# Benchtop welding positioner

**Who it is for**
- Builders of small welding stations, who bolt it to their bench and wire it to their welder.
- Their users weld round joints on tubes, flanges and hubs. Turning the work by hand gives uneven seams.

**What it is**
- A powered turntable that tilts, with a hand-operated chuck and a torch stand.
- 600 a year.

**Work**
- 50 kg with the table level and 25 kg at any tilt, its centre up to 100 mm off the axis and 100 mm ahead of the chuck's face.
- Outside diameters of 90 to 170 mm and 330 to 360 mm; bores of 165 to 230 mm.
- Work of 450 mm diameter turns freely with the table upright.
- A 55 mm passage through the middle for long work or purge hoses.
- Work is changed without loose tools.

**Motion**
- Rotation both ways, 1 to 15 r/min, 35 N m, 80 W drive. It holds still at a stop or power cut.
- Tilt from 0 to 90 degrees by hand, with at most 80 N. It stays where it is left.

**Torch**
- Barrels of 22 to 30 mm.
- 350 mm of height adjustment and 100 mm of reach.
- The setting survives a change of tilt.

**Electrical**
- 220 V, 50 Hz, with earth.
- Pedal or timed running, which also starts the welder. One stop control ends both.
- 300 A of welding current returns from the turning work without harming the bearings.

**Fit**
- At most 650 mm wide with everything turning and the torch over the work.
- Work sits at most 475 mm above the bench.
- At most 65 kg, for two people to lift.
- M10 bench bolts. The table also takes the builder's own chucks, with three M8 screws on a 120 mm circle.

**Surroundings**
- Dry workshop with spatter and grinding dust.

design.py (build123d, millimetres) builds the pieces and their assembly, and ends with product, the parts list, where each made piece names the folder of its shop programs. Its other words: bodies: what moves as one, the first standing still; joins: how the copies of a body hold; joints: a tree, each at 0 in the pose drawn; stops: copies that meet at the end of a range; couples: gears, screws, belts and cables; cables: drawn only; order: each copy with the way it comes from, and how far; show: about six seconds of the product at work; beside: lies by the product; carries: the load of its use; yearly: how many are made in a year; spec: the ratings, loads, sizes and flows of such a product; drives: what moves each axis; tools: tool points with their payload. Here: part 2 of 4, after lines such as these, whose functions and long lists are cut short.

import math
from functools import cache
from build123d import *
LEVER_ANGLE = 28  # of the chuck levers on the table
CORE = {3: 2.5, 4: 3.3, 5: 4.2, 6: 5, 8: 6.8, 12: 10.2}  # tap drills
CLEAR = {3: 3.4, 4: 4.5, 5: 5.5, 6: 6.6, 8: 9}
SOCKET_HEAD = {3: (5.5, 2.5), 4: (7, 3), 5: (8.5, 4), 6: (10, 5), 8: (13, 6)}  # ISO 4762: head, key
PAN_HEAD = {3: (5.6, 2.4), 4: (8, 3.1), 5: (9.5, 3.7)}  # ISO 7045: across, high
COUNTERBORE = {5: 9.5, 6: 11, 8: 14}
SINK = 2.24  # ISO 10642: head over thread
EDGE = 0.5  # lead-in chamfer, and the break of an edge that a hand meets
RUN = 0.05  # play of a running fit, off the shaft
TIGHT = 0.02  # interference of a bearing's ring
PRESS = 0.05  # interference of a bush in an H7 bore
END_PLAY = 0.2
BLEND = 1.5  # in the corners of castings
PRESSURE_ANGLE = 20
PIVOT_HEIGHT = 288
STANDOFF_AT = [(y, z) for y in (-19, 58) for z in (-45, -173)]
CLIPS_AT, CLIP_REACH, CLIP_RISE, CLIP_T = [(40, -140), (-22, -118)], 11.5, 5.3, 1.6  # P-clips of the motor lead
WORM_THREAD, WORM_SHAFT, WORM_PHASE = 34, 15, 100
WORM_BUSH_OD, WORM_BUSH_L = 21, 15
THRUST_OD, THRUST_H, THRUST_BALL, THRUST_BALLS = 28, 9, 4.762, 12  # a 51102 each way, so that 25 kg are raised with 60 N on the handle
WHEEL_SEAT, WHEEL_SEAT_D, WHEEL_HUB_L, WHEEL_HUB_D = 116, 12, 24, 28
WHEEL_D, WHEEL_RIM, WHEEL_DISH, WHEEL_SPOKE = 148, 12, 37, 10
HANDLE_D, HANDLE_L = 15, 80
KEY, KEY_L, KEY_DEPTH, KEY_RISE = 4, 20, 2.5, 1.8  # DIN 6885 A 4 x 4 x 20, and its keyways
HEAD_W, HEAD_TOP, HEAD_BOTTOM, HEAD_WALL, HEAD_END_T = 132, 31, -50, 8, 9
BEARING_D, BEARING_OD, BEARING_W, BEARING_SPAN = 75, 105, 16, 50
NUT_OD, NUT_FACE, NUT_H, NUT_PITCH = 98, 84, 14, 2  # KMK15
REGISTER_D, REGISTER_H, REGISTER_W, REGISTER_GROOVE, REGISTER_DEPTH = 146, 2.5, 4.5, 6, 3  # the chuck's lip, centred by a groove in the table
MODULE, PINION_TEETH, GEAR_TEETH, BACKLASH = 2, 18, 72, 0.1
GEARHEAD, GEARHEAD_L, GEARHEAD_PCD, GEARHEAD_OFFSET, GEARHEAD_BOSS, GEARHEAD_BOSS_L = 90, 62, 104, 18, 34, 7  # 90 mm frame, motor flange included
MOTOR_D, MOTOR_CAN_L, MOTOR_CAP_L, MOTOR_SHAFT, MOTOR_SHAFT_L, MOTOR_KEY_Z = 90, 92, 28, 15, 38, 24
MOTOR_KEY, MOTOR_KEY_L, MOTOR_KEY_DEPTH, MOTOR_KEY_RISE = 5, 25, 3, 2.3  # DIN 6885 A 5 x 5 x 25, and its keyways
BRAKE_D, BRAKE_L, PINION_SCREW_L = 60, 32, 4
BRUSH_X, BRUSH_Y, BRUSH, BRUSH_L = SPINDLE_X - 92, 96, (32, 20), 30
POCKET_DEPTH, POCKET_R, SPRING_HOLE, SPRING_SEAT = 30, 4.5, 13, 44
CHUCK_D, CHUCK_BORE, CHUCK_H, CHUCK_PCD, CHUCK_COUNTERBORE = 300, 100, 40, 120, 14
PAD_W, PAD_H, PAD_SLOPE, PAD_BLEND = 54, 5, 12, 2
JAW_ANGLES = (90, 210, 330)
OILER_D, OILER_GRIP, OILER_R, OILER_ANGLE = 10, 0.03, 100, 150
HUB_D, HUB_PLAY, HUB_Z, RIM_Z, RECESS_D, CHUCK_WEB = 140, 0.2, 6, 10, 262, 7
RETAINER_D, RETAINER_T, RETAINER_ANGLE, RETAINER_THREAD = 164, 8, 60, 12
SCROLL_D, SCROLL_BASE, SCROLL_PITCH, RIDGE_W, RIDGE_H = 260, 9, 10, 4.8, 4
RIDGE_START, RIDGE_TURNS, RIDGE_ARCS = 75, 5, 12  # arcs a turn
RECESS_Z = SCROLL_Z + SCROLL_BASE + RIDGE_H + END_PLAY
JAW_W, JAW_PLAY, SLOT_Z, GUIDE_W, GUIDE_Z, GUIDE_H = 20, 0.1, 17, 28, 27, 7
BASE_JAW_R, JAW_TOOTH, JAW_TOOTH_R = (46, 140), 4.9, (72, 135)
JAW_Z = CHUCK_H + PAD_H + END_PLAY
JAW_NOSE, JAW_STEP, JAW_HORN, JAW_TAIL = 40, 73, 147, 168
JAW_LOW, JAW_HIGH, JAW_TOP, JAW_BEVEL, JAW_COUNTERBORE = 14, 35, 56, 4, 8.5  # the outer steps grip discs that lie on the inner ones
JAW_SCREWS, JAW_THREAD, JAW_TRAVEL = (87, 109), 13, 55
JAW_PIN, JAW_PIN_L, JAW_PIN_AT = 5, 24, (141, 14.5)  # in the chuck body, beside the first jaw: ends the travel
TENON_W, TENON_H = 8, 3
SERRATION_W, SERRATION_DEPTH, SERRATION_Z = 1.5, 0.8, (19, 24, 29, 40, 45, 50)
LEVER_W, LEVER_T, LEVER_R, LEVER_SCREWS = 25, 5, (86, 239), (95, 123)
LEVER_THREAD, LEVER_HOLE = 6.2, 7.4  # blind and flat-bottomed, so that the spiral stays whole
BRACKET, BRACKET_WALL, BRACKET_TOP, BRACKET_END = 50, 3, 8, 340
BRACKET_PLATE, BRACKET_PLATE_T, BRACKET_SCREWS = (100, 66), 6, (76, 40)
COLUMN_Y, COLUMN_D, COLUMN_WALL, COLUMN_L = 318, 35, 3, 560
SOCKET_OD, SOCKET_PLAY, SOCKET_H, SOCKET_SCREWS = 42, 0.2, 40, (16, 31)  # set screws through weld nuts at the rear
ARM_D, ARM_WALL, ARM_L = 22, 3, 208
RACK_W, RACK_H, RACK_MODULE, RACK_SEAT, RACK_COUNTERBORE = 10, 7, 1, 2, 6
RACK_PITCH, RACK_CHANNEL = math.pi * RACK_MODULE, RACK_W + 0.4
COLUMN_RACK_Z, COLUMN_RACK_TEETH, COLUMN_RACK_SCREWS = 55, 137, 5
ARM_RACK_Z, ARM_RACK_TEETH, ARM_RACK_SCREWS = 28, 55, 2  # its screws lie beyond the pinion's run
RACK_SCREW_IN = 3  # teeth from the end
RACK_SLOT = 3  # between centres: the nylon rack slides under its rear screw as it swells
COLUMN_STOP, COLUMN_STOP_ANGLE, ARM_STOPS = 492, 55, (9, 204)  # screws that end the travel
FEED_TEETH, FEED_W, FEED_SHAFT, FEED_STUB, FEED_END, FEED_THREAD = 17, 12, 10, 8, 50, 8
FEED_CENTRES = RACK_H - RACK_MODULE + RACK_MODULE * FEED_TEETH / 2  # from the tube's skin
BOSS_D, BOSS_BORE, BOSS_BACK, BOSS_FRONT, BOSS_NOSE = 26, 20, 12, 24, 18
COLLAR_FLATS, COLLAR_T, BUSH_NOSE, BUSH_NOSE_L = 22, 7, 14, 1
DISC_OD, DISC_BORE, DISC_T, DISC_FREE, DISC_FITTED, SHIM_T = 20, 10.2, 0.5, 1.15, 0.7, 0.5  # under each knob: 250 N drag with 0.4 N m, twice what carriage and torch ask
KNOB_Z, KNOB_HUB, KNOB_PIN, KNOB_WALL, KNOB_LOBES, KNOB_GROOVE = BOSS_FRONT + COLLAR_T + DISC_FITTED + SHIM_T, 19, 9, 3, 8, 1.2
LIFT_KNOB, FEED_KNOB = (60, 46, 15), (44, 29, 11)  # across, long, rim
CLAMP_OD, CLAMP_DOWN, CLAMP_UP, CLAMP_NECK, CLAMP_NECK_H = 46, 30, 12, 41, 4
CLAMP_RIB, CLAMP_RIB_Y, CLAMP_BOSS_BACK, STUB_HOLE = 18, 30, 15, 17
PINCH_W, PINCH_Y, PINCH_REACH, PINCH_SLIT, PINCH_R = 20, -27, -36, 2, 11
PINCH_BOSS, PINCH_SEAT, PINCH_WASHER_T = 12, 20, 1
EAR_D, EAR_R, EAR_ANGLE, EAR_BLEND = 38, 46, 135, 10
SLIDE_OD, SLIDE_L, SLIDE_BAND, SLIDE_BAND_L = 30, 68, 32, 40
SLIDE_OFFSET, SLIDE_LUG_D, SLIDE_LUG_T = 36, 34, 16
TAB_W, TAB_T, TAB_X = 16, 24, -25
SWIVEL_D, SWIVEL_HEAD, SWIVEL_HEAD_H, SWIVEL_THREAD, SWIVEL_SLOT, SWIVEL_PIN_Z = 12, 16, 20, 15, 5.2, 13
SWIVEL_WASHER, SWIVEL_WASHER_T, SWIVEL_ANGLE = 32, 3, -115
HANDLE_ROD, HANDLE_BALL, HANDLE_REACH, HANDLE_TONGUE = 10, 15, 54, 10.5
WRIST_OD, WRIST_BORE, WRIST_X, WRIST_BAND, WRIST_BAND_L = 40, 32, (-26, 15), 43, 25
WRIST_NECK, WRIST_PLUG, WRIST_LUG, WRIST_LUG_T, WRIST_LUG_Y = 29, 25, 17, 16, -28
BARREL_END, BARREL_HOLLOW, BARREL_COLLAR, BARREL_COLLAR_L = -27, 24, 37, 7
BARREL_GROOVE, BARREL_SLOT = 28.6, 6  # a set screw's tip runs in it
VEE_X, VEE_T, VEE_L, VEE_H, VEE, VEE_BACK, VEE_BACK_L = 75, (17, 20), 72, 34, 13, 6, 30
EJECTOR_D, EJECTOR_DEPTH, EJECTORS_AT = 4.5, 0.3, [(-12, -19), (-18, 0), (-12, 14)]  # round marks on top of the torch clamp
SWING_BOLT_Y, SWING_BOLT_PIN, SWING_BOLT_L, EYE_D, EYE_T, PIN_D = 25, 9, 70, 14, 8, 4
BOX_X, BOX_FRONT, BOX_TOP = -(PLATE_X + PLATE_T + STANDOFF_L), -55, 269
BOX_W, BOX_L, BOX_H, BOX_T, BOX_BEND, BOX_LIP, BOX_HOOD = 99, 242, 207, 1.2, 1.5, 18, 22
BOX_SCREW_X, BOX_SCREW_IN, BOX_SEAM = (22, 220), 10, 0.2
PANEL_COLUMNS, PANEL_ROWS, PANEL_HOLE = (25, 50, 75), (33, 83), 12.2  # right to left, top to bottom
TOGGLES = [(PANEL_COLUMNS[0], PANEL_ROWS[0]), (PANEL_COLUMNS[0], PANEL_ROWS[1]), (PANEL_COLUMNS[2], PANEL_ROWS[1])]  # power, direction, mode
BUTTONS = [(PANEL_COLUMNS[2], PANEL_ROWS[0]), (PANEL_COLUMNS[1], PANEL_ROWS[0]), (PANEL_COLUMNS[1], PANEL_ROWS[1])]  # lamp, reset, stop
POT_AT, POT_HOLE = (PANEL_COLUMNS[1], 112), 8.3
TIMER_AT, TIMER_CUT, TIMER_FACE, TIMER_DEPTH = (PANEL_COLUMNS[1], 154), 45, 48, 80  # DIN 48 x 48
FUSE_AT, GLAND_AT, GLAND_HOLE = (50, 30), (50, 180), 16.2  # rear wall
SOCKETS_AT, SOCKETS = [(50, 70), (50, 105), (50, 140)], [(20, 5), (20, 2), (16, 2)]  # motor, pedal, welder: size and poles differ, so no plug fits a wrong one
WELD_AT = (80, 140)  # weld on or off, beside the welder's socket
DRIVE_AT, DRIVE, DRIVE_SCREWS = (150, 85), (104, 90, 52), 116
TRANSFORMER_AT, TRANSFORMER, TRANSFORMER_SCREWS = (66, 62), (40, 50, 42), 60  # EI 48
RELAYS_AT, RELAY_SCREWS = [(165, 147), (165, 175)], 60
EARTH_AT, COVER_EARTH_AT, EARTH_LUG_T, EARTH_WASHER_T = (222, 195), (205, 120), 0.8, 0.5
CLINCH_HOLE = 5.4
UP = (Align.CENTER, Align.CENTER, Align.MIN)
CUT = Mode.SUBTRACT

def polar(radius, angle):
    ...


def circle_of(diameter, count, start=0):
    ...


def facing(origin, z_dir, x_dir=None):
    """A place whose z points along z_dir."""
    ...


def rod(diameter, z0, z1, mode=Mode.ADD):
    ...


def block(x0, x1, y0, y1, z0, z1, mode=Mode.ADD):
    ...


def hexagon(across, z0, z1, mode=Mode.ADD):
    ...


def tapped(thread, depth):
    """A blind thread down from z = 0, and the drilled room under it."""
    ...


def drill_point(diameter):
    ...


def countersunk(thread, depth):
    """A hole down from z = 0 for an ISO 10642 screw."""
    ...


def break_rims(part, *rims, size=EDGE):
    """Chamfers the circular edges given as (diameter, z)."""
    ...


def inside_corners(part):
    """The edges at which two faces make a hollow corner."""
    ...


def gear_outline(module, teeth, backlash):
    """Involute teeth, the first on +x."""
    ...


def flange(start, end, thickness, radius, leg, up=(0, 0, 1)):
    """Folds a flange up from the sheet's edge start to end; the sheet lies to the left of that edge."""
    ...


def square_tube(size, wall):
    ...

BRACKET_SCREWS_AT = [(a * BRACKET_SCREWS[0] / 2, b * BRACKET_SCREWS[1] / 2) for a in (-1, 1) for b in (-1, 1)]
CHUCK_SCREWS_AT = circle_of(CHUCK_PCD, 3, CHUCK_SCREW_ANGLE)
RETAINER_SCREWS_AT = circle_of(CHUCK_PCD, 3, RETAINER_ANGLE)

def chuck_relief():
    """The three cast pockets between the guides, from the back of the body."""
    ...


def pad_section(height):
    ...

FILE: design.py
def make_chuck_body():
    with BuildPart() as body:
        rod(CHUCK_D, RIM_Z, CHUCK_H)
        rod(CHUCK_BORE, RIM_Z, CHUCK_H, CUT)
        break_rims(body, (CHUCK_D, RIM_Z), (CHUCK_D, CHUCK_H), (CHUCK_BORE, CHUCK_H))
        for angle in JAW_ANGLES:
            extrude(Rot(0, 0, angle) * pad_section(PAD_H), amount=CHUCK_D / 2, dir=polar(1, angle))
        rod(CHUCK_D, 0, JAW_Z, Mode.INTERSECT)
        rod(RECESS_D, 0, RECESS_Z, CUT)
        rod(HUB_D - HUB_PLAY, HUB_Z, RECESS_Z)  # the scroll turns on it, and its end is the pilot for the retainer
        break_rims(body, (HUB_D - HUB_PLAY, HUB_Z), (RECESS_D, RIM_Z))
        add(chuck_relief(), mode=CUT)
        rod(CHUCK_BORE, 0, JAW_Z, CUT)
        with PolarLocations(0, 3, JAW_ANGLES[0]):
            block(0, CHUCK_D, -JAW_W / 2, JAW_W / 2, SLOT_Z, JAW_Z, CUT)
        mouths = [e for e in body.edges().filter_by(Axis.Z) if abs(e.length - (CHUCK_H + PAD_H - SLOT_Z)) < 1e-3]
        chamfer([*mouths, *body.edges().group_by(Axis.Z)[-1]], EDGE)  # the slots' mouths and the pads' lands
        with PolarLocations(0, 3, JAW_ANGLES[0]):
            block(0, CHUCK_D, -GUIDE_W / 2 - END_PLAY, GUIDE_W / 2 + END_PLAY, GUIDE_Z, GUIDE_Z + GUIDE_H, CUT)
        with Locations(*CHUCK_SCREWS_AT):
            rod(CLEAR[8], 0, CHUCK_H, CUT)
            rod(COUNTERBORE[8], CHUCK_H - CHUCK_COUNTERBORE, CHUCK_H, CUT)
        break_rims(body, (COUNTERBORE[8], CHUCK_H))
        with Locations(*[facing((x, y, HUB_Z), (0, 0, -1)) for x, y in RETAINER_SCREWS_AT]):
            tapped(6, RETAINER_THREAD)
        with Locations(polar(OILER_R, OILER_ANGLE)):
            rod(OILER_D, RECESS_Z, CHUCK_H, CUT)
        with Locations(Rot(0, 0, JAW_ANGLES[0]) * Pos(*JAW_PIN_AT)):  # right through, so that the pin can be driven out
            rod(JAW_PIN, RIM_Z, CHUCK_H + PAD_H, CUT)
    return body.part


HUB_SEAT, LIP_D, LIP_BORE = HUB_D - HUB_PLAY + RUN, REGISTER_D - RUN, REGISTER_D - 2 * REGISTER_W


def make_scroll_retainer():
    """The chuck's back plate: its seat takes the body's hub, and its lip goes into the table."""
    with BuildPart() as retainer:
        rod(LIP_D, -REGISTER_H, 0)
        rod(LIP_BORE, -REGISTER_H, 0, CUT)
        rod(RETAINER_D, 0, RETAINER_T)
        rod(HUB_SEAT, HUB_Z, RETAINER_T, CUT)
        rod(CHUCK_BORE, 0, RETAINER_T, CUT)
        break_rims(retainer, (LIP_D, -REGISTER_H), (HUB_SEAT, RETAINER_T))
        with Locations(*CHUCK_SCREWS_AT):
            rod(CLEAR[8], 0, RETAINER_T, CUT)
        with Locations(*[facing((x, y, 0), (0, 0, -1)) for x, y in RETAINER_SCREWS_AT]):
            countersunk(6, RETAINER_T)
    return retainer.part


SPIRAL_STEP = 360 / RIDGE_ARCS
SPIRAL_EYE = SCROLL_PITCH / RIDGE_ARCS / (2 * math.sin(math.radians(SPIRAL_STEP / 2)))  # the arcs' centres lie on this circle


def spiral_arc(k, offset=0):
    """Centre, radius and starting angle of the ridge's k-th arc; the spiral grows anticlockwise from +x."""
    middle = (k + 0.5) * SPIRAL_STEP
    return polar(SPIRAL_EYE, middle + 90), RIDGE_START + SCROLL_PITCH * middle / 360 + offset, k * SPIRAL_STEP


def spiral_ridge():
    with BuildSketch(Plane.XY.offset(SCROLL_BASE)) as ridge:
        with BuildLine():
            inner, outer = ([CenterArc(*spiral_arc(k, side * RIDGE_W / 2), SPIRAL_STEP) for k in range(RIDGE_TURNS * RIDGE_ARCS)] for side in (-1, 1))
            TangentArc(inner[0] @ 0, outer[0] @ 0, tangent=-(inner[0] % 0))
            TangentArc(inner[-1] @ 1, outer[-1] @ 1, tangent=inner[-1] % 1)
        make_face()
    return ridge.sketch


def make_scroll():
    with BuildPart() as scroll:
        rod(SCROLL_D, 0, SCROLL_BASE)
        rod(HUB_D, 0, SCROLL_BASE, CUT)
        extrude(spiral_ridge(), amount=RIDGE_H, dir=(0, 0, 1))
        with Locations(*[(way * x, 0) for x in LEVER_SCREWS for way in (-1, 1)]):
            rod(5, 0, LEVER_THREAD, CUT)
            rod(CORE[5], 0, LEVER_HOLE, CUT)
    return scroll.part


def make_chuck_lever():
    with BuildPart() as lever:
        with BuildSketch() as outline:
            with Locations((LEVER_R[0], 0)):
                Rectangle(LEVER_R[1] - LEVER_R[0] - LEVER_W / 2, LEVER_W, align=(Align.MIN, Align.CENTER))
            with Locations((LEVER_R[1] - LEVER_W / 2, 0)):
                Circle(LEVER_W / 2)
            fillet(outline.vertices().group_by(Axis.X)[0], 2)
        extrude(amount=LEVER_T)
        with Locations(*[facing((x, 0, 0), (0, 0, -1)) for x in LEVER_SCREWS]):
            countersunk(5, LEVER_T)
    return lever.part


def jaw_teeth(number):
    """Where the teeth of a jaw stand along it: each jaw's are a third of a pitch further on."""
    groove = RIDGE_START + SCROLL_PITCH * (0.5 + (JAW_ANGLES[number - 1] - LEVER_ANGLE) / 360)
    places = [groove % SCROLL_PITCH + k * SCROLL_PITCH for k in range(CHUCK_D // SCROLL_PITCH)]
    return [x for x in places if BASE_JAW_R[0] + JAW_TOOTH / 2 + 1 < x < BASE_JAW_R[1] - JAW_TOOTH / 2]


JAW_ROOT_Z = RECESS_Z + JAW_PLAY
JAW_MIDDLE = sum(JAW_SCREWS) / 2


def base_jaw(number):
    half = (JAW_W - JAW_PLAY) / 2
    with BuildPart() as jaw:
        block(*BASE_JAW_R, -half, half, JAW_ROOT_Z, JAW_Z)
        block(*BASE_JAW_R, -GUIDE_W / 2, GUIDE_W / 2, GUIDE_Z + JAW_PLAY, GUIDE_Z + GUIDE_H - JAW_PLAY)
        block(JAW_MIDDLE - (TENON_W - JAW_PLAY) / 2, JAW_MIDDLE + (TENON_W - JAW_PLAY) / 2, -half, half, JAW_Z, JAW_Z + TENON_H - EDGE)
        for x in jaw_teeth(number):  # outside curved like the spiral's first turn, inside like its last
            with BuildSketch(Plane.XY.offset(JAW_ROOT_Z)):
                with Locations((x + JAW_TOOTH / 2 - JAW_TOOTH_R[0], SPIRAL_EYE)):
                    Circle(JAW_TOOTH_R[0])
                with Locations((x - JAW_TOOTH / 2 - JAW_TOOTH_R[1], SPIRAL_EYE)):
                    Circle(JAW_TOOTH_R[1], mode=CUT)
                with Locations((x, 0)):
                    Rectangle(SCROLL_PITCH, 2 * half, mode=Mode.INTERSECT)
            extrude(amount=RIDGE_H, dir=(0, 0, -1))
        with Locations(*[(x, 0, JAW_Z) for x in JAW_SCREWS]):
            tapped(8, JAW_THREAD)
        if number == 1:  # the end of this groove meets the stop pin
            with BuildSketch(Plane.XY.offset(GUIDE_Z)):
                with Locations((JAW_PIN_AT[0] - (JAW_PIN + TIGHT) / 2 - JAW_TRAVEL + CHUCK_D / 4, JAW_PIN_AT[1])):
                    SlotOverall(CHUCK_D / 2, JAW_PIN + 2 * JAW_PLAY)
            extrude(amount=GUIDE_H, mode=CUT)
    return jaw.part


def make_first_jaw():
    return base_jaw(1)


def make_second_jaw():
    return base_jaw(2)


def make_third_jaw():
    return base_jaw(3)


GRIP_FACES = ((JAW_NOSE, -1), (JAW_STEP, 1), (JAW_HORN, -1))  # place, and the way that each looks


def make_top_jaw():
    with BuildPart() as jaw:
        with BuildSketch(Plane.XZ):
            Polygon((JAW_NOSE, 0), (JAW_TAIL, 0), (JAW_TAIL, JAW_TOP), (JAW_HORN, JAW_TOP), (JAW_HORN, JAW_LOW),
                    (JAW_STEP, JAW_LOW), (JAW_STEP, JAW_HIGH), (JAW_NOSE, JAW_HIGH), align=None)
        extrude(amount=(JAW_W - JAW_PLAY) / 2, both=True)
        chamfer(jaw.edges().filter_by(Axis.Z).group_by(Axis.X)[0], JAW_BEVEL)
        block(JAW_MIDDLE - TENON_W / 2, JAW_MIDDLE + TENON_W / 2, -JAW_W, JAW_W, 0, TENON_H, CUT)
        for x, way in GRIP_FACES:
            for z in SERRATION_Z:
                block(x, x - way * SERRATION_DEPTH, -JAW_W, JAW_W, z, z + SERRATION_W, CUT)
        with Locations(*[(x, 0) for x in JAW_SCREWS]):
            rod(CLEAR[8], 0, JAW_LOW, CUT)
            rod(COUNTERBORE[8], JAW_LOW - JAW_COUNTERBORE, JAW_LOW, CUT)
    return jaw.part


# ---- Torch stand
BRACKET_START = HEAD_W / 2 + BRACKET_PLATE_T


def make_bracket_plate():
    with BuildPart() as plate:
        with BuildSketch():
            RectangleRounded(*BRACKET_PLATE, 4)
            with Locations(*BRACKET_SCREWS_AT):
                Circle(CLEAR[8] / 2, mode=CUT)
        extrude(amount=BRACKET_PLATE_T)
    return plate.part


def make_bracket_tube():
    with BuildPart() as tube:
        extrude(square_tube(BRACKET, BRACKET_WALL), amount=BRACKET_END - BRACKET_START)
    return tube.part


def make_column_socket():
    with BuildPart() as socket:
        rod(SOCKET_OD, 0, SOCKET_H)
        rod(COLUMN_D + SOCKET_PLAY, 0, SOCKET_H, CUT)
        break_rims(socket, (SOCKET_OD, SOCKET_H), (COLUMN_D + SOCKET_PLAY, SOCKET_H))
        with Locations(*[facing((0, 0, z), (0, 1, 0)) for z in SOCKET_SCREWS]):
            rod(6, 0, SOCKET_OD, CUT)
    return socket.part


def rack_screws(teeth, count):
    """Each in the middle of a tooth."""
    return [round(RACK_SCREW_IN + k * (teeth - 2 * RACK_SCREW_IN) / (count - 1)) * RACK_PITCH for k in range(count)]


COLUMN_RACK_HOLES = rack_screws(COLUMN_RACK_TEETH, COLUMN_RACK_SCREWS)
ARM_RACK_HOLES = rack_screws(ARM_RACK_TEETH, ARM_RACK_SCREWS)


def make_column():
    with BuildPart() as column:
        rod(COLUMN_D - RUN, 0, COLUMN_L)
        rod(COLUMN_D - 2 * COLUMN_WALL, 0, COLUMN_L, CUT)
        chamfer(column.edges().filter_by(GeomType.CIRCLE), EDGE)
        with Locations(*[facing((0, 0, COLUMN_RACK_Z + z), (0, 1, 0)) for z in COLUMN_RACK_HOLES]):
            rod(3, 0, COLUMN_D, CUT)
        with Locations(facing((0, 0, COLUMN_STOP), polar(1, COLUMN_STOP_ANGLE))):
            rod(3, 0, COLUMN_D, CUT)
    return column.part


def make_arm():
    with BuildPart() as arm:
        rod(ARM_D - RUN, 0, ARM_L)
        rod(ARM_D - 2 * ARM_WALL, 0, ARM_L, CUT)
        chamfer(arm.edges().filter_by(GeomType.CIRCLE), EDGE)
        with Locations(*[facing((0, 0, ARM_RACK_Z + z), (0, 1, 0)) for z in ARM_RACK_HOLES]):
            rod(3, 0, ARM_D, CUT)
        with Locations(facing((0, 0, ARM_STOPS[1]), (1, 0, 0))):
            rod(3, 0, ARM_D, CUT)
        with Locations(facing((0, 0, ARM_STOPS[0]), (1, 0, 0))):
            rod(CLEAR[5], 0, ARM_D, CUT)
    return arm.part


def rack(teeth, holes):
    """Along z, teeth toward +y; it starts and ends in the middle of a tooth."""
    flank = math.tan(math.radians(PRESSURE_ANGLE)) * RACK_MODULE
    root, mouth = RACK_PITCH / 4 - 1.25 * flank, RACK_PITCH / 4 + flank
    floor = RACK_H - 2.25 * RACK_MODULE
    with BuildPart() as bar:
        block(-RACK_W / 2, RACK_W / 2, 0, RACK_H, 0, teeth * RACK_PITCH)
        with BuildSketch(Plane.YZ):
            with Locations(*[(0, (k + 0.5) * RACK_PITCH) for k in range(teeth)]):
                Polygon((floor, -root), (RACK_H, -mouth), (RACK_H, mouth), (floor, root), align=None)
        extrude(amount=RACK_W, both=True, mode=CUT)
        with Locations(*[facing((0, 0, z), (0, 1, 0)) for z in holes]):
            rod(CLEAR[3], 0, RACK_H, CUT)
            rod(RACK_COUNTERBORE, RACK_SEAT, RACK_H, CUT)
    return bar.part


def make_column_rack():
    return rack(COLUMN_RACK_TEETH, COLUMN_RACK_HOLES)


def make_arm_rack():
    with BuildPart() as bar:
        add(rack(ARM_RACK_TEETH, ARM_RACK_HOLES))
        for width, floor in ((CLEAR[3], 0), (RACK_COUNTERBORE, RACK_SEAT)):
            with BuildSketch(Plane.ZX.offset(floor)):
                with Locations((ARM_RACK_HOLES[-1], 0)):
                    SlotCenterToCenter(RACK_SLOT, width)
            extrude(amount=RACK_H, mode=CUT)
    return bar.part


def make_rack_pinion():
    """The same for height and feed; z = 0 is the middle of its teeth."""
    stub = -BOSS_BACK - END_PLAY
    with BuildPart() as pinion:
        extrude(gear_outline(RACK_MODULE, FEED_TEETH, BACKLASH), amount=FEED_W / 2, both=True)
        rod(FEED_STUB - RUN, stub, 0)
        rod(FEED_SHAFT - RUN, 0, FEED_END)
        break_rims(pinion, (FEED_STUB - RUN, stub), (FEED_SHAFT - RUN, FEED_END))
        with Locations(facing((0, 0, stub), (0, 0, -1))):
            tapped(4, FEED_THREAD)
        with Locations(facing((0, 0, KNOB_Z + KNOB_PIN), (1, 0, 0))):
            rod(3, -FEED_SHAFT, FEED_SHAFT, CUT)
    return pinion.part


CAVITY = FEED_W / 2 + END_PLAY  # the pinion's room, each way


def make_pinion_bush():
    """The knob's disc spring draws the pinion against its nose."""
    with BuildPart() as bush:
        rod(BUSH_NOSE, FEED_W / 2, BOSS_FRONT)
        rod(BOSS_BORE + PRESS, FEED_W / 2 + BUSH_NOSE_L, BOSS_FRONT)
        hexagon(COLLAR_FLATS, BOSS_FRONT, BOSS_FRONT + COLLAR_T)
        rod(FEED_SHAFT, 0, KNOB_Z, CUT)
        break_rims(bush, (BOSS_BORE + PRESS, FEED_W / 2 + BUSH_NOSE_L), (FEED_SHAFT, FEED_W / 2))
    return bush.part


def knob_casting(across, length, rim):
    """A cup that opens toward its hub; z = 0 is the rim's edge."""
    with BuildPart() as knob:
        with BuildSketch() as lobes:
            Circle(across / 2)
            with PolarLocations(across / 2, KNOB_LOBES):
                Rectangle(across / 4, across / 5, mode=CUT)
            Circle(across / 2 - KNOB_GROOVE)
            fillet(lobes.vertices().filter_by(lambda v: abs(math.hypot(v.X, v.Y) - across / 2 + KNOB_GROOVE) < 1e-3 and abs(v.Y) > 1e-3), EDGE)
        extrude(amount=rim)
        rod(across - 2 * KNOB_GROOVE - 2 * KNOB_WALL, 0, rim - KNOB_WALL, CUT)
        rod(KNOB_HUB, rim - length, rim)
        fillet([e for e in knob.edges().filter_by(GeomType.CIRCLE) if abs(e.center().Z - rim + KNOB_WALL) < 1e-3], BLEND)
    return knob.part


KNOB_DEPTH = FEED_END - KNOB_Z + 1


def knob(across, length, rim):
    with BuildPart() as part:
        add(knob_casting(across, length, rim))
        rod(FEED_SHAFT, rim - length, rim - length + KNOB_DEPTH, CUT)
        with Locations((0, 0, rim - length + KNOB_DEPTH)):
            drill_point(FEED_SHAFT)
        with Locations(facing((0, 0, rim - length + KNOB_PIN), (1, 0, 0))):
            rod(3, -KNOB_HUB, KNOB_HUB, CUT)
    return part.part


def make_lift_knob():
    return knob(*LIFT_KNOB)


def make_feed_knob():
    return knob(*FEED_KNOB)


EAR_AT = polar(EAR_R, EAR_ANGLE)
LIFT_PINION_Y = COLUMN_D / 2 + FEED_CENTRES
FEED_PINION_X = -ARM_D / 2 - FEED_CENTRES


def column_clamp_casting():
    """z = 0 is the underside of the swivel ear; the rack runs at +y."""
    with BuildPart() as clamp:
        with BuildSketch() as plan:
            Circle(CLAMP_OD / 2)
            with Locations(EAR_AT):
                Circle(EAR_D / 2)
            with Locations(Rot(0, 0, EAR_ANGLE)):
                Rectangle(EAR_R, EAR_D, align=(Align.MIN, Align.CENTER))
            fillet([v for v in plan.vertices() if abs(math.hypot(v.X, v.Y) - CLAMP_OD / 2) < 1e-3 and abs(v.Y) > 1], EAR_BLEND)
        extrude(amount=CLAMP_UP)
        rod(CLAMP_NECK, 0, CLAMP_UP + CLAMP_NECK_H)
        fillet(inside_corners(clamp), BLEND)
        rod(CLAMP_OD, -CLAMP_DOWN, 0)
        block(-CLAMP_RIB / 2, CLAMP_RIB / 2, 0, CLAMP_RIB_Y, -CLAMP_DOWN, CLAMP_UP)
        with BuildSketch(Plane.YZ) as lug:
            Polygon((0, -CLAMP_DOWN), (0, CLAMP_UP), (PINCH_REACH, CLAMP_UP), (PINCH_REACH, -CLAMP_DOWN), align=None)
            fillet(lug.vertices().group_by(Axis.X)[0], PINCH_R)
        extrude(amount=PINCH_W / 2, both=True)
        fillet([e for e in inside_corners(clamp) if e.center().X > 0 or e.center().Y < 0], BLEND)
        with Locations(facing((0, PINCH_Y, 0), (1, 0, 0))):
            rod(PINCH_BOSS, 0, PINCH_SEAT)
        with Locations(facing((0, LIFT_PINION_Y, 0), (1, 0, 0))):
            rod(BOSS_D, -CLAMP_BOSS_BACK, BOSS_FRONT)
    return clamp.part


def make_column_clamp():
    with BuildPart() as clamp:
        add(column_clamp_casting())
        rod(COLUMN_D, -CLAMP_DOWN, CLAMP_DOWN, CUT)
        break_rims(clamp, (COLUMN_D, CLAMP_UP + CLAMP_NECK_H))
        block(-RACK_CHANNEL / 2, RACK_CHANNEL / 2, 0, COLUMN_D / 2 + RACK_H + EDGE, -CLAMP_DOWN, CLAMP_DOWN, CUT)
        block(-PINCH_SLIT / 2, PINCH_SLIT / 2, PINCH_REACH, 0, -CLAMP_DOWN, CLAMP_DOWN, CUT)
        with Locations(EAR_AT):
            rod(SWIVEL_D + END_PLAY, 0, CLAMP_UP, CUT)
        with Locations(facing((0, LIFT_PINION_Y, 0), (1, 0, 0))):
            rod(BOSS_BORE, -CAVITY, BOSS_FRONT, CUT)
            rod(FEED_STUB, -STUB_HOLE, 0, CUT)
        with Locations(facing((-STUB_HOLE, LIFT_PINION_Y, 0), (-1, 0, 0))):
            drill_point(FEED_STUB)
        with Locations(facing((0, PINCH_Y, 0), (1, 0, 0))):
            rod(CLEAR[6], 0, PINCH_SEAT, CUT)
            rod(6, -PINCH_W, 0, CUT)
    return clamp.part


TABS_AT = [(TAB_X, way * (SLIDE_L - TAB_W) / 2) for way in (-1, 1)]


def slide_housing_casting():
    """The arm runs along y, with its rack at -x."""
    with BuildPart() as housing:
        with Locations(facing((0, 0, 0), (0, 1, 0))):
            rod(SLIDE_OD, -SLIDE_L / 2, SLIDE_L / 2)
            rod(SLIDE_BAND, -SLIDE_BAND_L / 2, SLIDE_BAND_L / 2)
        fillet(inside_corners(housing), BLEND / 2)
        block(0, SLIDE_OFFSET, -SLIDE_LUG_D / 2, SLIDE_LUG_D / 2, -SLIDE_LUG_T / 2, SLIDE_LUG_T / 2)
        with Locations((SLIDE_OFFSET, 0)):
            rod(SLIDE_LUG_D, -SLIDE_LUG_T / 2, SLIDE_LUG_T / 2)
        with Locations((FEED_PINION_X, 0)):
            rod(BOSS_NOSE, -BOSS_BACK, BOSS_BACK)
            block(0, -FEED_PINION_X, -BOSS_NOSE / 2, BOSS_NOSE / 2, -BOSS_BACK, BOSS_BACK)
        fillet(inside_corners(housing), BLEND)
        with Locations((FEED_PINION_X, 0)):
            rod(BOSS_D, -BOSS_FRONT, BOSS_BACK - 3)
        with Locations(*TABS_AT):
            rod(TAB_W, -TAB_T / 2, TAB_T / 2)
            block(0, -TAB_X, -TAB_W / 2, TAB_W / 2, -TAB_T / 2, TAB_T / 2)
    return housing.part


def make_slide_housing():
    with BuildPart() as housing:
        add(slide_housing_casting())
        with Locations(facing((0, 0, 0), (0, 1, 0))):
            rod(ARM_D, -SLIDE_L, SLIDE_L, CUT)
        chamfer([e for e in housing.edges().group_by(Axis.Y)[-1].filter_by(GeomType.CIRCLE) if abs(e.radius - ARM_D / 2) < 1e-3], EDGE)
        block(-ARM_D / 2 - RACK_H - EDGE, 0, -SLIDE_L, SLIDE_L, -RACK_CHANNEL / 2, RACK_CHANNEL / 2, CUT)
        with Locations(*TABS_AT):  # the channel opens through the tabs, which the wing screws draw together
            block(-TAB_W, TAB_W, -TAB_W / 2, TAB_W / 2, -RACK_CHANNEL / 2, RACK_CHANNEL / 2, CUT)
            rod(CLEAR[4], 0, TAB_T, CUT)
            rod(4, -TAB_T, 0, CUT)
        with Locations((FEED_PINION_X, 0)):
            rod(BOSS_BORE, -BOSS_FRONT, CAVITY, CUT)
            rod(FEED_STUB, 0, BOSS_BACK, CUT)
        with Locations((SLIDE_OFFSET, 0)):
            rod(SWIVEL_D, -SLIDE_LUG_T, SLIDE_LUG_T, CUT)
    return housing.part


SWIVEL_SHANK = SWIVEL_WASHER_T + CLAMP_UP + SWIVEL_THREAD


def make_swivel_screw():
    with BuildPart() as screw:
        rod(SWIVEL_HEAD, 0, SWIVEL_HEAD_H)
        rod(SWIVEL_D, -SWIVEL_SHANK, 0)
        break_rims(screw, (SWIVEL_D, -SWIVEL_SHANK), (SWIVEL_HEAD, SWIVEL_HEAD_H), size=1.2)
        block(-SWIVEL_HEAD, SWIVEL_HEAD, -SWIVEL_SLOT / 2, SWIVEL_SLOT / 2, SWIVEL_PIN_Z - HANDLE_ROD / 2 - END_PLAY, SWIVEL_HEAD_H, CUT)
        with Locations(facing((0, 0, SWIVEL_PIN_Z), (0, 1, 0))):
            rod(PIN_D, -SWIVEL_HEAD, SWIVEL_HEAD, CUT)
    return screw.part


def make_swivel_handle():
    """Along z from its pin; the round tail lets it fold right over, past the column."""
    with BuildPart() as handle:
        with Locations(facing((0, 0, 0), (0, 1, 0))):
            rod(HANDLE_ROD, -HANDLE_ROD, HANDLE_ROD)
        rod(HANDLE_ROD, -HANDLE_ROD, 0, Mode.INTERSECT)
        rod(HANDLE_ROD, 0, HANDLE_REACH)
        with Locations((0, 0, HANDLE_REACH)):
            Sphere(HANDLE_BALL / 2)
        for side in (-1, 1):
            block(-HANDLE_ROD, HANDLE_ROD, side * (SWIVEL_SLOT - END_PLAY) / 2, side * HANDLE_ROD, -HANDLE_ROD, HANDLE_TONGUE, CUT)
        with Locations(facing((0, 0, 0), (0, 1, 0))):
            rod(PIN_D, -HANDLE_ROD, HANDLE_ROD, CUT)  # the spring pin grips it, so it stays where it is put
    return handle.part


PLUG_D = ARM_D - 2 * ARM_WALL - END_PLAY


def wrist_casting(stock=0):
    """The torch clamp turns about x; the plug for the arm points to +y."""
    with BuildPart() as wrist:
        with Locations(facing((0, 0, 0), (1, 0, 0))):
            rod(WRIST_OD, *WRIST_X)
            rod(WRIST_BAND, -WRIST_BAND_L / 2, WRIST_BAND_L / 2)
        with Locations(facing((0, 0, 0), (0, 1, 0))):
            rod(ARM_D, 0, WRIST_NECK)
        block(-WRIST_LUG / 2, WRIST_LUG / 2, WRIST_LUG_Y, 0, -WRIST_LUG_T / 2, WRIST_LUG_T / 2)
        with Locations((0, WRIST_LUG_Y)):
            rod(WRIST_LUG, -WRIST_LUG_T / 2, WRIST_LUG_T / 2)
        fillet(inside_corners(wrist), 1)
        with Locations(facing((0, WRIST_NECK, 0), (0, 1, 0))):
            rod(PLUG_D + 2 * stock, 0, WRIST_PLUG)
    return wrist.part


def make_wrist():
    with BuildPart() as wrist:
        add(wrist_casting())
        chamfer(wrist.edges().group_by(Axis.Y)[-1], EDGE)
        with Locations(facing((0, 0, 0), (1, 0, 0))):
            rod(WRIST_BORE, *WRIST_X, CUT)
        chamfer([e for e in wrist.edges().group_by(Axis.X)[-1] if abs(e.radius - WRIST_BORE / 2) < 1e-3], EDGE)
        block(*WRIST_X, WRIST_LUG_Y - WRIST_LUG, 0, -PINCH_SLIT / 2, PINCH_SLIT / 2, CUT)
        with Locations((0, WRIST_LUG_Y)):
            rod(CLEAR[5], -WRIST_LUG_T, 0, CUT)
            rod(5, 0, WRIST_LUG_T, CUT)
        rod(5, -WRIST_BAND, 0, CUT)
        with Locations(facing((0, WRIST_NECK + ARM_STOPS[0], -PLUG_D / 2), (0, 0, -1))):
            tapped(5, 10)
    return wrist.part


def vee_half(thickness):
    """Half of the torch clamp: its face lies on x = 0 and looks to +x."""
    with BuildPart() as half:
        with BuildSketch() as plan:
            Rectangle(thickness, VEE_L, align=(Align.MAX, Align.CENTER))
            Rectangle(thickness + VEE_BACK, VEE_BACK_L, align=(Align.MAX, Align.CENTER))
            Rectangle(VEE * math.sqrt(2), VEE * math.sqrt(2), rotation=45, mode=CUT)
            fillet([v for v in plan.vertices() if v.X < -1], 1.5)
        extrude(amount=VEE_H / 2, both=True)
    return half.part


def vee_holes(thickness):
    """At +y the eye of this half's swing bolt, at -y the other half's bolt."""
    block(-thickness, 0, SWING_BOLT_Y - EYE_D / 2 - EDGE, VEE_L, -EYE_T / 2 - END_PLAY, EYE_T / 2 + END_PLAY, CUT)
    with Locations((-SWING_BOLT_PIN, SWING_BOLT_Y)):
        rod(PIN_D, -VEE_H, VEE_H, CUT)
    with Locations(facing((0, -SWING_BOLT_Y, 0), (1, 0, 0))):
        rod(CLEAR[8], -thickness, 0, CUT)


BARREL_SHOULDER = WRIST_X[1] + END_PLAY
BARREL_ROOT = VEE_X - VEE_T[0]


def torch_clamp_casting(stock=0):
    with BuildPart() as clamp:
        with Locations((VEE_X, 0)):
            add(vee_half(VEE_T[0]))
        with Locations(facing((0, 0, 0), (1, 0, 0))):
            rod(BARREL_COLLAR, BARREL_SHOULDER, BARREL_SHOULDER + BARREL_COLLAR_L)
            rod(WRIST_BORE + 1, BARREL_SHOULDER, BARREL_ROOT)
        fillet([e for e in inside_corners(clamp) if e.center().X < BARREL_ROOT + 1], BLEND)
        with Locations(facing((0, 0, 0), (1, 0, 0))):
            rod(WRIST_BORE - 2 * RUN + 2 * stock, BARREL_END, BARREL_SHOULDER)
            rod(BARREL_HOLLOW, BARREL_END, BARREL_ROOT - VEE_BACK, CUT)
        with Locations(*[(VEE_X + x, y, VEE_H / 2) for x, y in EJECTORS_AT]):
            rod(EJECTOR_D, -EJECTOR_DEPTH, 0, CUT)
    return clamp.part


def make_torch_clamp():
    with BuildPart() as clamp:
        add(torch_clamp_casting())
        chamfer(clamp.edges().group_by(Axis.X)[0].sort_by(SortBy.RADIUS)[-1], EDGE)
        with BuildSketch(Plane.YZ):
            Circle(WRIST_BORE)
            Circle(BARREL_GROOVE / 2, mode=CUT)
        extrude(amount=BARREL_SLOT / 2, both=True, mode=CUT)
        with Locations((VEE_X, 0)):
            vee_holes(VEE_T[0])
    return clamp.part


def make_torch_jaw():
    with BuildPart() as jaw:
        add(vee_half(VEE_T[1]))
        vee_holes(VEE_T[1])
    return jaw.part


# ---- Control box
BOX_R = BOX_T + BOX_BEND
BOX_STANDOFFS = [(y - BOX_FRONT, BOX_TOP - PIVOT_HEIGHT - z) for y, z in STANDOFF_AT]
DRIVE_SCREWS_AT = [(DRIVE_AT[0] + way * DRIVE_SCREWS / 2, DRIVE_AT[1]) for way in (-1, 1)]
RELAY_SCREWS_AT = [(x + way * RELAY_SCREWS / 2, y) for x, y in RELAYS_AT for way in (-1, 1)]
TRANSFORMER_SCREWS_AT = [(TRANSFORMER_AT[0], TRANSFORMER_AT[1] + way * TRANSFORMER_SCREWS / 2) for way in (-1, 1)]
WALL_NUTS_AT = DRIVE_SCREWS_AT + RELAY_SCREWS_AT + TRANSFORMER_SCREWS_AT


def on_panel(across, down):
    return facing((0, down, across), (-1, 0, 0), (0, 0, -1))


def on_rear(across, down):
    return facing((BOX_L, down, across), (1, 0, 0), (0, 0, 1))


LID_SCREWS = [facing((x, 0, BOX_SCREW_IN), (0, -1, 0)) for x in BOX_SCREW_X] + [facing((x, BOX_H - BOX_SCREW_IN, BOX_W), (0, 0, 1)) for x in BOX_SCREW_X]

def make_control_box():
    """The right wall lies on z = 0; panel, rear wall and floor fold up from it. Every seam closes to BOX_SEAM, and the four corner reliefs get seam sealer."""
    near, far, top, low = BOX_R, BOX_L - BOX_R, BOX_R, BOX_H - BOX_R
    gap, inside, rim, fold = BOX_SEAM, BOX_T + BOX_SEAM, BOX_W - BOX_SEAM, BOX_W - BOX_R
    with BuildPart() as box:
        block(near, far, top, low, 0, BOX_T)
        flange((near, low - gap, 0), (near, top + gap, 0), BOX_T, BOX_BEND, rim)
        flange((far, top + gap, 0), (far, low - gap, 0), BOX_T, BOX_BEND, rim)
        flange((near + gap, top, 0), (far - gap, top, 0), BOX_T, BOX_BEND, BOX_LIP)
        flange((far - gap, low, 0), (near + gap, low, 0), BOX_T, BOX_BEND, fold)
        for x in (0, BOX_L - BOX_T):  # past their bends, panel and rear wall reach up to the cover and down over the floor's ends
            block(x, x + BOX_T, BOX_SEAM, BOX_H, BOX_R + gap, rim)
        fillet(box.edges().filter_by(Axis.X).group_by(Axis.Z)[-1].group_by(Axis.Y)[0], BOX_BEND)
        block(inside, BOX_L - inside, 0, BOX_T, BOX_R + gap, BOX_LIP)
        block(inside, BOX_L - inside, BOX_H - BOX_T, BOX_H, BOX_R + gap, fold)
        flange((BOX_L - inside, BOX_H, fold), (inside, BOX_H, fold), BOX_T, BOX_BEND, BOX_LIP, (0, -1, 0))
        holes = [(PANEL_HOLE, [on_panel(*p) for p in TOGGLES + BUTTONS] + [on_rear(*FUSE_AT), on_rear(*WELD_AT)]), (POT_HOLE, [on_panel(*POT_AT)]),
                 (GLAND_HOLE, [on_rear(*GLAND_AT)]), *[(size + END_PLAY, [on_rear(*p)]) for p, (size, _) in zip(SOCKETS_AT, SOCKETS)], (CLEAR[6], BOX_STANDOFFS), (CLEAR[4], [EARTH_AT]),
                 (CLINCH_HOLE, WALL_NUTS_AT + LID_SCREWS)]
        for diameter, places in holes:
            with Locations(*places):
                rod(diameter, -2 * BOX_T, 2 * BOX_T, CUT)
        with Locations(on_panel(*TIMER_AT)):
            Box(TIMER_CUT + EDGE, TIMER_CUT + EDGE, 4 * BOX_T, mode=CUT)
    return box.part


def make_box_cover():
    """Top and left side, drawn forward as a hood over the panel."""
    fold = BOX_W + BOX_T - BOX_R
    with BuildPart() as cover:
        block(-BOX_HOOD, BOX_L, -BOX_T, 0, 0, fold)
        flange((-BOX_HOOD, -BOX_T, fold), (BOX_L, -BOX_T, fold), BOX_T, BOX_BEND, BOX_H + BOX_T, (0, 1, 0))
        with BuildSketch(Plane.XY.offset(BOX_W)):
            Polygon((-BOX_HOOD, BOX_BEND), (0, BOX_H), (-BOX_HOOD, BOX_H), align=None)
        extrude(amount=BOX_T, dir=(0, 0, 1), mode=CUT)
        with Locations(*LID_SCREWS, (*COVER_EARTH_AT, BOX_W)):
            rod(CLEAR[4], -BOX_T, 2 * BOX_T, CUT)
    return cover.part


@cache
def socket_screw(thread, length):
    head, key = SOCKET_HEAD[thread]
    with BuildPart() as screw:
        rod(head, 0, thread)
        rod(thread, -length, 0)
        break_rims(screw, (head, thread), (thread, -length), size=thread / 12)
        hexagon(key, 0.45 * thread, thread, CUT)
    return screw.part


@cache
def sunk_screw(thread, length):
    with BuildPart() as screw:
        rod(thread, -length, 0)
        with Locations((0, 0, -SINK * thread / 2)):
            Cone(0, SINK * thread / 2, SINK * thread / 2, align=UP)
        hexagon(SOCKET_HEAD[thread][1] - 1, -0.45 * thread, 0, CUT)
    return screw.part


@cache
def pan_screw(thread, length):
    head, high = PAN_HEAD[thread]
    with BuildPart() as screw:
        rod(head, 0, high)
        fillet(screw.edges().sort_by(Axis.Z)[-1], 0.55 * high)
        rod(thread, -length, 0)
        with PolarLocations(0, 2, 0, 180):
            block(-thread / 2, thread / 2, -0.4, 0.4, high / 2, high, CUT)
    return screw.part


@cache
def set_screw(thread, length):
    with BuildPart() as screw:
        rod(thread, -length, 0)
        break_rims(screw, (thread, -length), size=thread / 10)
        hexagon(thread / 2, -thread / 2, 0, CUT)
    return screw.part


@cache
def nut(thread, across, high):
    with BuildPart() as part:
        hexagon(across, 0, high)
        rod(thread, 0, high, CUT)
    return part.part


@cache
def ring(inside, outside, high):
    with BuildPart() as part:
        rod(outside, 0, high)
        rod(inside, 0, high, CUT)
    return part.part


@cache
def pin(diameter, length):
    with BuildPart() as part:
        rod(diameter, 0, length)
        chamfer(part.edges().filter_by(GeomType.CIRCLE), diameter / 10)
    return part.part


@cache
def flanged_bush(bore, outside, length, collar, collar_t):
    with BuildPart() as bush:
        rod(outside + PRESS, collar_t - length, 0)  # s7
        rod(collar, 0, collar_t)
        rod(bore, -length, collar_t, CUT)
        break_rims(bush, (outside + PRESS, collar_t - length), (bore, collar_t))
    return bush.part


@cache
def winged(thread, span, high, length=0):
    """A DIN 316 wing screw, or without a length a DIN 315 wing nut."""
    boss, lobe = high / 2, span / 6
    with BuildPart() as part:
        for side in (-1, 1):
            with BuildSketch(Plane.XZ):
                with Locations((side * (span / 2 - lobe), high - lobe)):
                    Circle(lobe)
                with Locations((side * 0.5 * thread, 0.65 * boss)):
                    Circle(boss / 3)
                make_hull()
            extrude(amount=0.2 * thread, both=True)
        Cone(thread, 0.85 * thread, boss, align=UP)
        if length:
            rod(thread, -length, 0)
        else:
            rod(thread, 0, high, CUT)
    return part.part


def parallel_key(size, length):
    with BuildPart() as key:
        with BuildSketch():
            SlotOverall(length, size)
        extrude(amount=size)
    return key.part


def make_worm_bush():
    with BuildPart() as bush:
        add(ring(WORM_SHAFT, WORM_BUSH_OD + PRESS, WORM_BUSH_L))  # s7
        chamfer(bush.edges().filter_by(GeomType.CIRCLE), EDGE)
    return bush.part


BALL_CIRCLE = (WORM_SHAFT + THRUST_OD) / 4


def thrust_washer(bore, outside):
    with BuildPart() as washer:
        rod(outside, 0, (THRUST_H - 0.55 * THRUST_BALL) / 2)
        rod(bore, 0, THRUST_H, CUT)
        fillet(washer.edges().filter_by(GeomType.CIRCLE).group_by(Axis.Z)[0], 0.3)
        with Locations((0, 0, THRUST_H / 2 + 0.02 * THRUST_BALL - 0.02)):
            Torus(BALL_CIRCLE, 0.52 * THRUST_BALL, mode=CUT)
    return washer.part


def make_thrust_balls():
    with BuildPart() as balls:
        Cylinder(BALL_CIRCLE + 0.58 * THRUST_BALL, 0.35 * THRUST_BALL)  # the cage
        Cylinder(BALL_CIRCLE - 0.58 * THRUST_BALL, THRUST_H, mode=CUT)
        with PolarLocations(BALL_CIRCLE, THRUST_BALLS):
            Sphere(THRUST_BALL / 2)
    return balls.part


def make_knob_spring():
    """A disc spring at its free height, standing on its rim."""
    with BuildPart() as disc:
        with BuildSketch(Plane.XZ):
            Polygon((DISC_OD / 2, 0), (DISC_OD / 2, DISC_T), (DISC_BORE / 2, DISC_FREE), (DISC_BORE / 2, DISC_FREE - DISC_T), align=None)
        revolve(axis=Axis.Z)
    return disc.part


def make_clinch_nut():
    with BuildPart() as part:
        rod(7.9, 0, 2)
        rod(CLINCH_HOLE, -0.9, 0)
        rod(4, -0.9, 2, CUT)
    return part.part


def make_bearing_outer():
    with BuildPart() as outer:
        rod(BEARING_OD, 0, BEARING_W)
        rod(96, 0, BEARING_W, CUT)
        break_rims(outer, (BEARING_OD, 0), (BEARING_OD, BEARING_W), size=1)
        rod(96, 1, BEARING_W - 1)  # seals
        rod(84.2, 0, BEARING_W, CUT)
    return outer.part


def make_bearing_inner():
    with BuildPart() as inner:
        add(ring(BEARING_D, 84, BEARING_W))
        break_rims(inner, (BEARING_D, 0), (BEARING_D, BEARING_W), size=1)
    return inner.part


def make_spindle_nut():
    with BuildPart() as part:
        rod(NUT_OD, 3, NUT_H)
        Cone(NUT_FACE / 2, NUT_OD / 2, 3, align=UP)
        rod(BEARING_D, 0, NUT_H, CUT)
        with PolarLocations(NUT_OD / 2, 4):
            block(-3.5, 3.5, -4, 4, 0, NUT_H, CUT)
    return part.part


HANDLE_R = (WHEEL_D - WHEEL_RIM) / 2


def make_handwheel():
    """Dished, with three spokes; keyway and handle at +y."""
    with BuildPart() as wheel:
        rod(WHEEL_D, WHEEL_DISH - WHEEL_RIM / 2, WHEEL_DISH + WHEEL_RIM / 2)
        rod(WHEEL_D - 1.5 * WHEEL_RIM, 0, 2 * WHEEL_DISH, CUT)
        fillet(wheel.edges().filter_by(GeomType.CIRCLE), 2.5)
        rod(WHEEL_HUB_D, 0, WHEEL_HUB_L)
        root, tip = Vector(WHEEL_HUB_D / 2 - 4, 0, WHEEL_HUB_L / 2), Vector(HANDLE_R + 1, 0, WHEEL_DISH)
        with PolarLocations(0, 3, 90):
            with Locations(facing(root, tip - root)):
                rod(WHEEL_SPOKE, 0, (tip - root).length)
        with Locations((0, HANDLE_R - 1)):
            rod(HANDLE_D, WHEEL_DISH - WHEEL_RIM / 2 - 1, WHEEL_DISH + WHEEL_RIM / 2 + 1)
            rod(8, WHEEL_DISH - WHEEL_RIM, WHEEL_DISH + WHEEL_RIM, CUT)
        rod(WHEEL_SEAT_D, 0, WHEEL_HUB_L, CUT)
        block(-KEY / 2, KEY / 2, 0, WHEEL_SEAT_D / 2 + KEY_RISE, 0, WHEEL_HUB_L, CUT)
    return wheel.part


def make_wheel_handle():
    with BuildPart() as handle:
        rod(HANDLE_D, 0, HANDLE_L)
        break_rims(handle, (HANDLE_D, HANDLE_L), size=1)
        rod(8, -WHEEL_RIM, 0)
        hexagon(5, HANDLE_L - 5, HANDLE_L, CUT)
    return handle.part


def make_gearhead():
    """Its face lies on z = 0; the shaft stands off the middle toward +x."""
    with BuildPart() as gearhead:
        with BuildSketch():
            RectangleRounded(GEARHEAD, GEARHEAD, 6)
            with Locations(*circle_of(GEARHEAD_PCD, 4, 45)):
                Circle(CLEAR[6] / 2, mode=CUT)
        extrude(amount=-GEARHEAD_L)
        with Locations((GEARHEAD_OFFSET, 0)):
            rod(GEARHEAD_BOSS - RUN, 0, GEARHEAD_BOSS_L)
            rod(MOTOR_SHAFT + RUN, -20, GEARHEAD_BOSS_L, CUT)
    return gearhead.part


def make_gearhead_shaft():
    with BuildPart() as shaft:
        rod(MOTOR_SHAFT - TIGHT, -19.9, MOTOR_SHAFT_L)
        break_rims(shaft, (MOTOR_SHAFT - TIGHT, MOTOR_SHAFT_L))
        with BuildSketch(Plane((MOTOR_SHAFT / 2 - MOTOR_KEY_DEPTH, 0, MOTOR_KEY_Z), (0, 0, 1), (1, 0, 0))):
            SlotOverall(MOTOR_KEY_L, MOTOR_KEY)
        extrude(amount=MOTOR_KEY_DEPTH, mode=CUT)
    return shaft.part


def make_motor_can():
    with BuildPart() as can:
        rod(MOTOR_D, -MOTOR_CAN_L, 0)
    return can.part


MOTOR_GLAND = MOTOR_D / 2 + 16


def make_motor_cap():
    with BuildPart() as cap:
        rod(MOTOR_D, -MOTOR_CAP_L, 0)
        fillet(cap.edges().sort_by(Axis.Z)[0], 4)
        with Locations(*[facing((0, 0, -MOTOR_CAP_L / 2), (way, 0, 0)) for way in (-1, 1)]):
            rod(18, 0, MOTOR_D / 2 + 1)  # brush caps
        with Locations(facing((0, 0, -MOTOR_CAP_L / 2), (0, 1, 0))):
            rod(15, 0, MOTOR_GLAND)
        with PolarLocations(MOTOR_D / 2 - 6, 2, 45):  # the tie bolts' heads lie in scallops
            rod(11, -MOTOR_CAP_L, -MOTOR_CAP_L / 2, CUT)
            block(0, 11, -5.5, 5.5, -MOTOR_CAP_L, -MOTOR_CAP_L / 2, CUT)
            rod(PAN_HEAD[5][0], -MOTOR_CAP_L / 2 - PAN_HEAD[5][1], -MOTOR_CAP_L / 2)
    return cap.part


def make_motor_brake():
    """Under its cover on the motor's tail; its leads run inside to the motor's gland."""
    with BuildPart() as brake:
        rod(BRAKE_D, -BRAKE_L, 0)
        fillet(brake.edges().sort_by(Axis.Z)[0], 3)
    return brake.part


def make_brush():
    with BuildPart() as brush:
        with BuildSketch():
            RectangleRounded(BRUSH[0] - END_PLAY, BRUSH[1] - END_PLAY, POCKET_R)
        extrude(amount=-BRUSH_L)
    return brush.part


@cache
def lug(hole, outside, thickness, reach):
    """A ring terminal whose barrel points to -y."""
    with BuildPart() as part:
        rod(outside, 0, thickness)
        block(-outside / 4, outside / 4, -reach, 0, 0, thickness)
        block(-outside / 4, outside / 4, -reach, -0.7 * reach, 0, outside / 2)
        rod(hole, 0, thickness, CUT)
    return part.part


def make_cable_clip():
    """For a 6 mm lead, which runs along y at -x of the screw."""
    with BuildPart() as clip:
        block(-CLIP_REACH, 6, -6, 6, 0, CLIP_T)
        with Locations(facing((-CLIP_REACH, 0, CLIP_RISE), (0, 1, 0))):
            rod(2 * CLIP_RISE, -7.2, 7.2)
            rod(6, -7.2, 7.2, CUT)
        rod(5.3, 0, CLIP_T, CUT)
    return clip.part


def make_oiler():
    with BuildPart() as oiler:
        rod(OILER_D + OILER_GRIP, -CHUCK_WEB, 0)
        rod(4, -1, 0, CUT)
        with Locations((0, 0, -1.8)):
            Sphere(1.8)
    return oiler.part


def make_swing_bolt():
    """Along +x from its eye."""
    with BuildPart() as bolt:
        rod(EYE_D, -EYE_T / 2, EYE_T / 2)
        with Locations(facing((0, 0, 0), (1, 0, 0))):
            rod(8, EYE_D / 2 + 1, SWING_BOLT_L)
            rod(7, 0, EYE_D)
        rod(PIN_D, -EYE_T, EYE_T, CUT)  # the spring pin grips it, so the loose jaw doesn't flop
    return bolt.part


# ---- Electric parts: on a panel, z = 0 is its outside and +y is up
TOGGLE_BACK, BUTTON_BACK, POT_BACK, TIMER_BACK, FUSE_BACK, GLAND_BACK = -29, -26, -17, -TIMER_DEPTH - 27, -38, -9
TOGGLE_PINS, BUTTON_PINS = (5, 9.5), 3
OCTAL_PINS, OCTAL_PIN, OCTAL_PIN_L, OCTAL_KEY, OCTAL_KEY_L = circle_of(17.5, 8, 22.5), 2.4, 11, 7.8, 14  # the timer's octal base
TIMER_TERMINALS = {number: (16.5 - 11 * k, y) for y, row in ((16, (3, 4, 5, 6)), (-16, (2, 1, 8, 7))) for k, number in enumerate(row)}
GLAND_L, MAINS_PLUG_L = 22, 62
GX_RIM, GX_FRONT, GX_BACK, GX_BORE, GX_PINS = {16: 19, 20: 24}, {16: 11.5, 20: 13}, {16: 12, 20: 13.5}, {16: 13.2, 20: 17}, {16: 7.6, 20: 11}  # GX16 and GX20, from the panel's back
GX_NUT, PLUG_RING, PLUG_L, PLUG_NOSE = {16: 18, 20: 23}, {16: 19, 20: 23.5}, {16: 35.5, 20: 41.5}, 3.5  # a plug counts from its ring
PLUG_SEAT = PLUG_NOSE + 1 - BOX_T


def make_toggle():
    with BuildPart() as toggle:
        block(-9.5, 9.5, -14.5, 14.5, TOGGLE_BACK + 8, -BOX_T)
        rod(12, -BOX_T, 10)
        with Locations(Location((0, 0, 7), (9, 0, 0))):
            Cone(2, 2.6, 19, align=UP)
            with Locations((0, 0, 19)):
                Sphere(2.7)
        with GridLocations(2 * TOGGLE_PINS[0], TOGGLE_PINS[1], 2, 3):
            block(-3, 3, -0.4, 0.4, TOGGLE_BACK, TOGGLE_BACK + 8)
    return toggle.part


def make_button_body():
    with BuildPart() as button:
        Cone(8, 7, 8, align=UP)
        rod(12, BUTTON_BACK + 6, 0)
        with GridLocations(2 * BUTTON_PINS, 1, 2, 1):
            block(-0.3, 0.3, -1.5, 1.5, BUTTON_BACK, BUTTON_BACK + 6)
    return button.part


def make_button_cap():
    with BuildPart() as cap:
        rod(10.5, 8, 13)
        fillet(cap.edges().sort_by(Axis.Z)[-1], 1)
    return cap.part


def make_potentiometer():
    with BuildPart() as pot:
        rod(24, POT_BACK + 5, -BOX_T)
        rod(8, -BOX_T, 6)
        rod(6, 0, 18)
        block(-3, 3, 1.5, 3, 8, 18, CUT)  # flat for the knob
        with GridLocations(4, 1, 3, 1):
            block(-1, 1, -0.3, 0.3, POT_BACK, POT_BACK + 5)
    return pot.part


def make_speed_knob():
    with BuildPart() as part:
        with BuildSketch(Plane.XY.offset(4)):
            Circle(11)
            with PolarLocations(14.2, 6):
                Circle(4, mode=CUT)
        extrude(amount=17)
        rod(26, 1, 4)
        rod(16, 1, 3, CUT)
        rod(8.5, 1, 8.5, CUT)
        with BuildSketch(Plane.XY.offset(8)):
            Circle(3)
            with Locations((0, 3)):
                Rectangle(6, 3, mode=CUT)
        extrude(amount=10, mode=CUT)
    return part.part


def make_knob_disc():
    with BuildPart() as disc:
        rod(16, 21, 21.6)
    return disc.part


def octal_base(play=0, mode=Mode.ADD):
    with Locations((0, 0, -TIMER_DEPTH)):
        rod(OCTAL_KEY + play, -OCTAL_KEY_L - play, 0, mode)
        block(-1 - play, 1 + play, -OCTAL_KEY / 2 - 1 - play, 0, -OCTAL_KEY_L - play, 0, mode)
        with Locations(*OCTAL_PINS):
            rod(OCTAL_PIN, -OCTAL_PIN_L - play, 0, mode)


def make_timer():
    with BuildPart() as timer:
        block(-TIMER_FACE / 2, TIMER_FACE / 2, -TIMER_FACE / 2, TIMER_FACE / 2, 0, 10)
        block(-TIMER_CUT / 2, TIMER_CUT / 2, -TIMER_CUT / 2, TIMER_CUT / 2, -TIMER_DEPTH, 0)
        with GridLocations(6.5, 16, 5, 1):
            block(-2, 2, -19, -15, 10, 12)  # keys of the thumbwheels
            block(-2, 2, -3, 1, 10, 12)
        octal_base()
    return timer.part


def make_timer_socket():
    with BuildPart() as socket:
        block(-TIMER_CUT / 2, TIMER_CUT / 2, -TIMER_CUT / 2, TIMER_CUT / 2, TIMER_BACK, -TIMER_DEPTH)
        octal_base(EDGE, CUT)
        with Locations(*TIMER_TERMINALS.values()):
            rod(7, TIMER_BACK, TIMER_BACK + 1, CUT)  # screw terminals
    return socket.part


def make_timer_display():
    with BuildPart() as display:
        block(-19, 19, 8, 20, 10, 10.5)
    return display.part


def make_timer_cover():
    with BuildPart() as cover:
        block(-26, 26, -26, 26, 1, 18)
        fillet(cover.edges().filter_by(Axis.Z), 2)
        block(-TIMER_FACE / 2, TIMER_FACE / 2, -TIMER_FACE / 2, TIMER_FACE / 2, 1, 16.5, CUT)
    return cover.part


def make_timer_clip():
    with BuildPart() as clip:
        block(-26, 26, -26, 26, -BOX_T - 12, -BOX_T)
        block(-TIMER_CUT / 2, TIMER_CUT / 2, -TIMER_CUT / 2, TIMER_CUT / 2, -20, 0, CUT)
    return clip.part


def make_fuse_holder():
    with BuildPart() as holder:
        rod(15, 0, 10)
        rod(12, FUSE_BACK + 6, 0)
        with GridLocations(2 * BUTTON_PINS, 1, 2, 1):
            block(-0.3, 0.3, -2, 2, FUSE_BACK, FUSE_BACK + 6)
    return holder.part


def panel_socket(size, poles):
    """The flange lies inside the wall, nut and plug go on outside."""
    front, back = GX_FRONT[size] - BOX_T, -BOX_T - GX_BACK[size]
    with BuildPart() as socket:
        rod(GX_RIM[size], -BOX_T - 2.5, -BOX_T)
        rod(size, back + 5, front)
        rod(GX_BORE[size], -EDGE, front, CUT)
        block(-1.1, 1.1, 0, GX_BORE[size] / 2 + 0.6, -EDGE, front, CUT)  # slot for the plug's key
        with Locations(*circle_of(GX_PINS[size], poles, 90)):
            rod(2, back, back + 5)
    return socket.part


def plug(size):
    length, seat = PLUG_L[size], GX_FRONT[size] - BOX_T - PLUG_SEAT
    with BuildPart() as part:
        rod(PLUG_RING[size], 0, seat + 3)
        rod(size, 0, seat, CUT)
        rod(GX_BORE[size] - 0.3, -PLUG_NOSE, seat)
        rod(size + 1, seat, length - 11)
        with Locations((0, 0, length - 11)):
            Cone((size + 1) / 2, size / 2 - 3, 3, align=UP)
        rod(size - 6, seat, length)
        block(-size / 2, size / 2, -2.5, 2.5, length - 6, length - 1)  # cable clamp
    return part.part
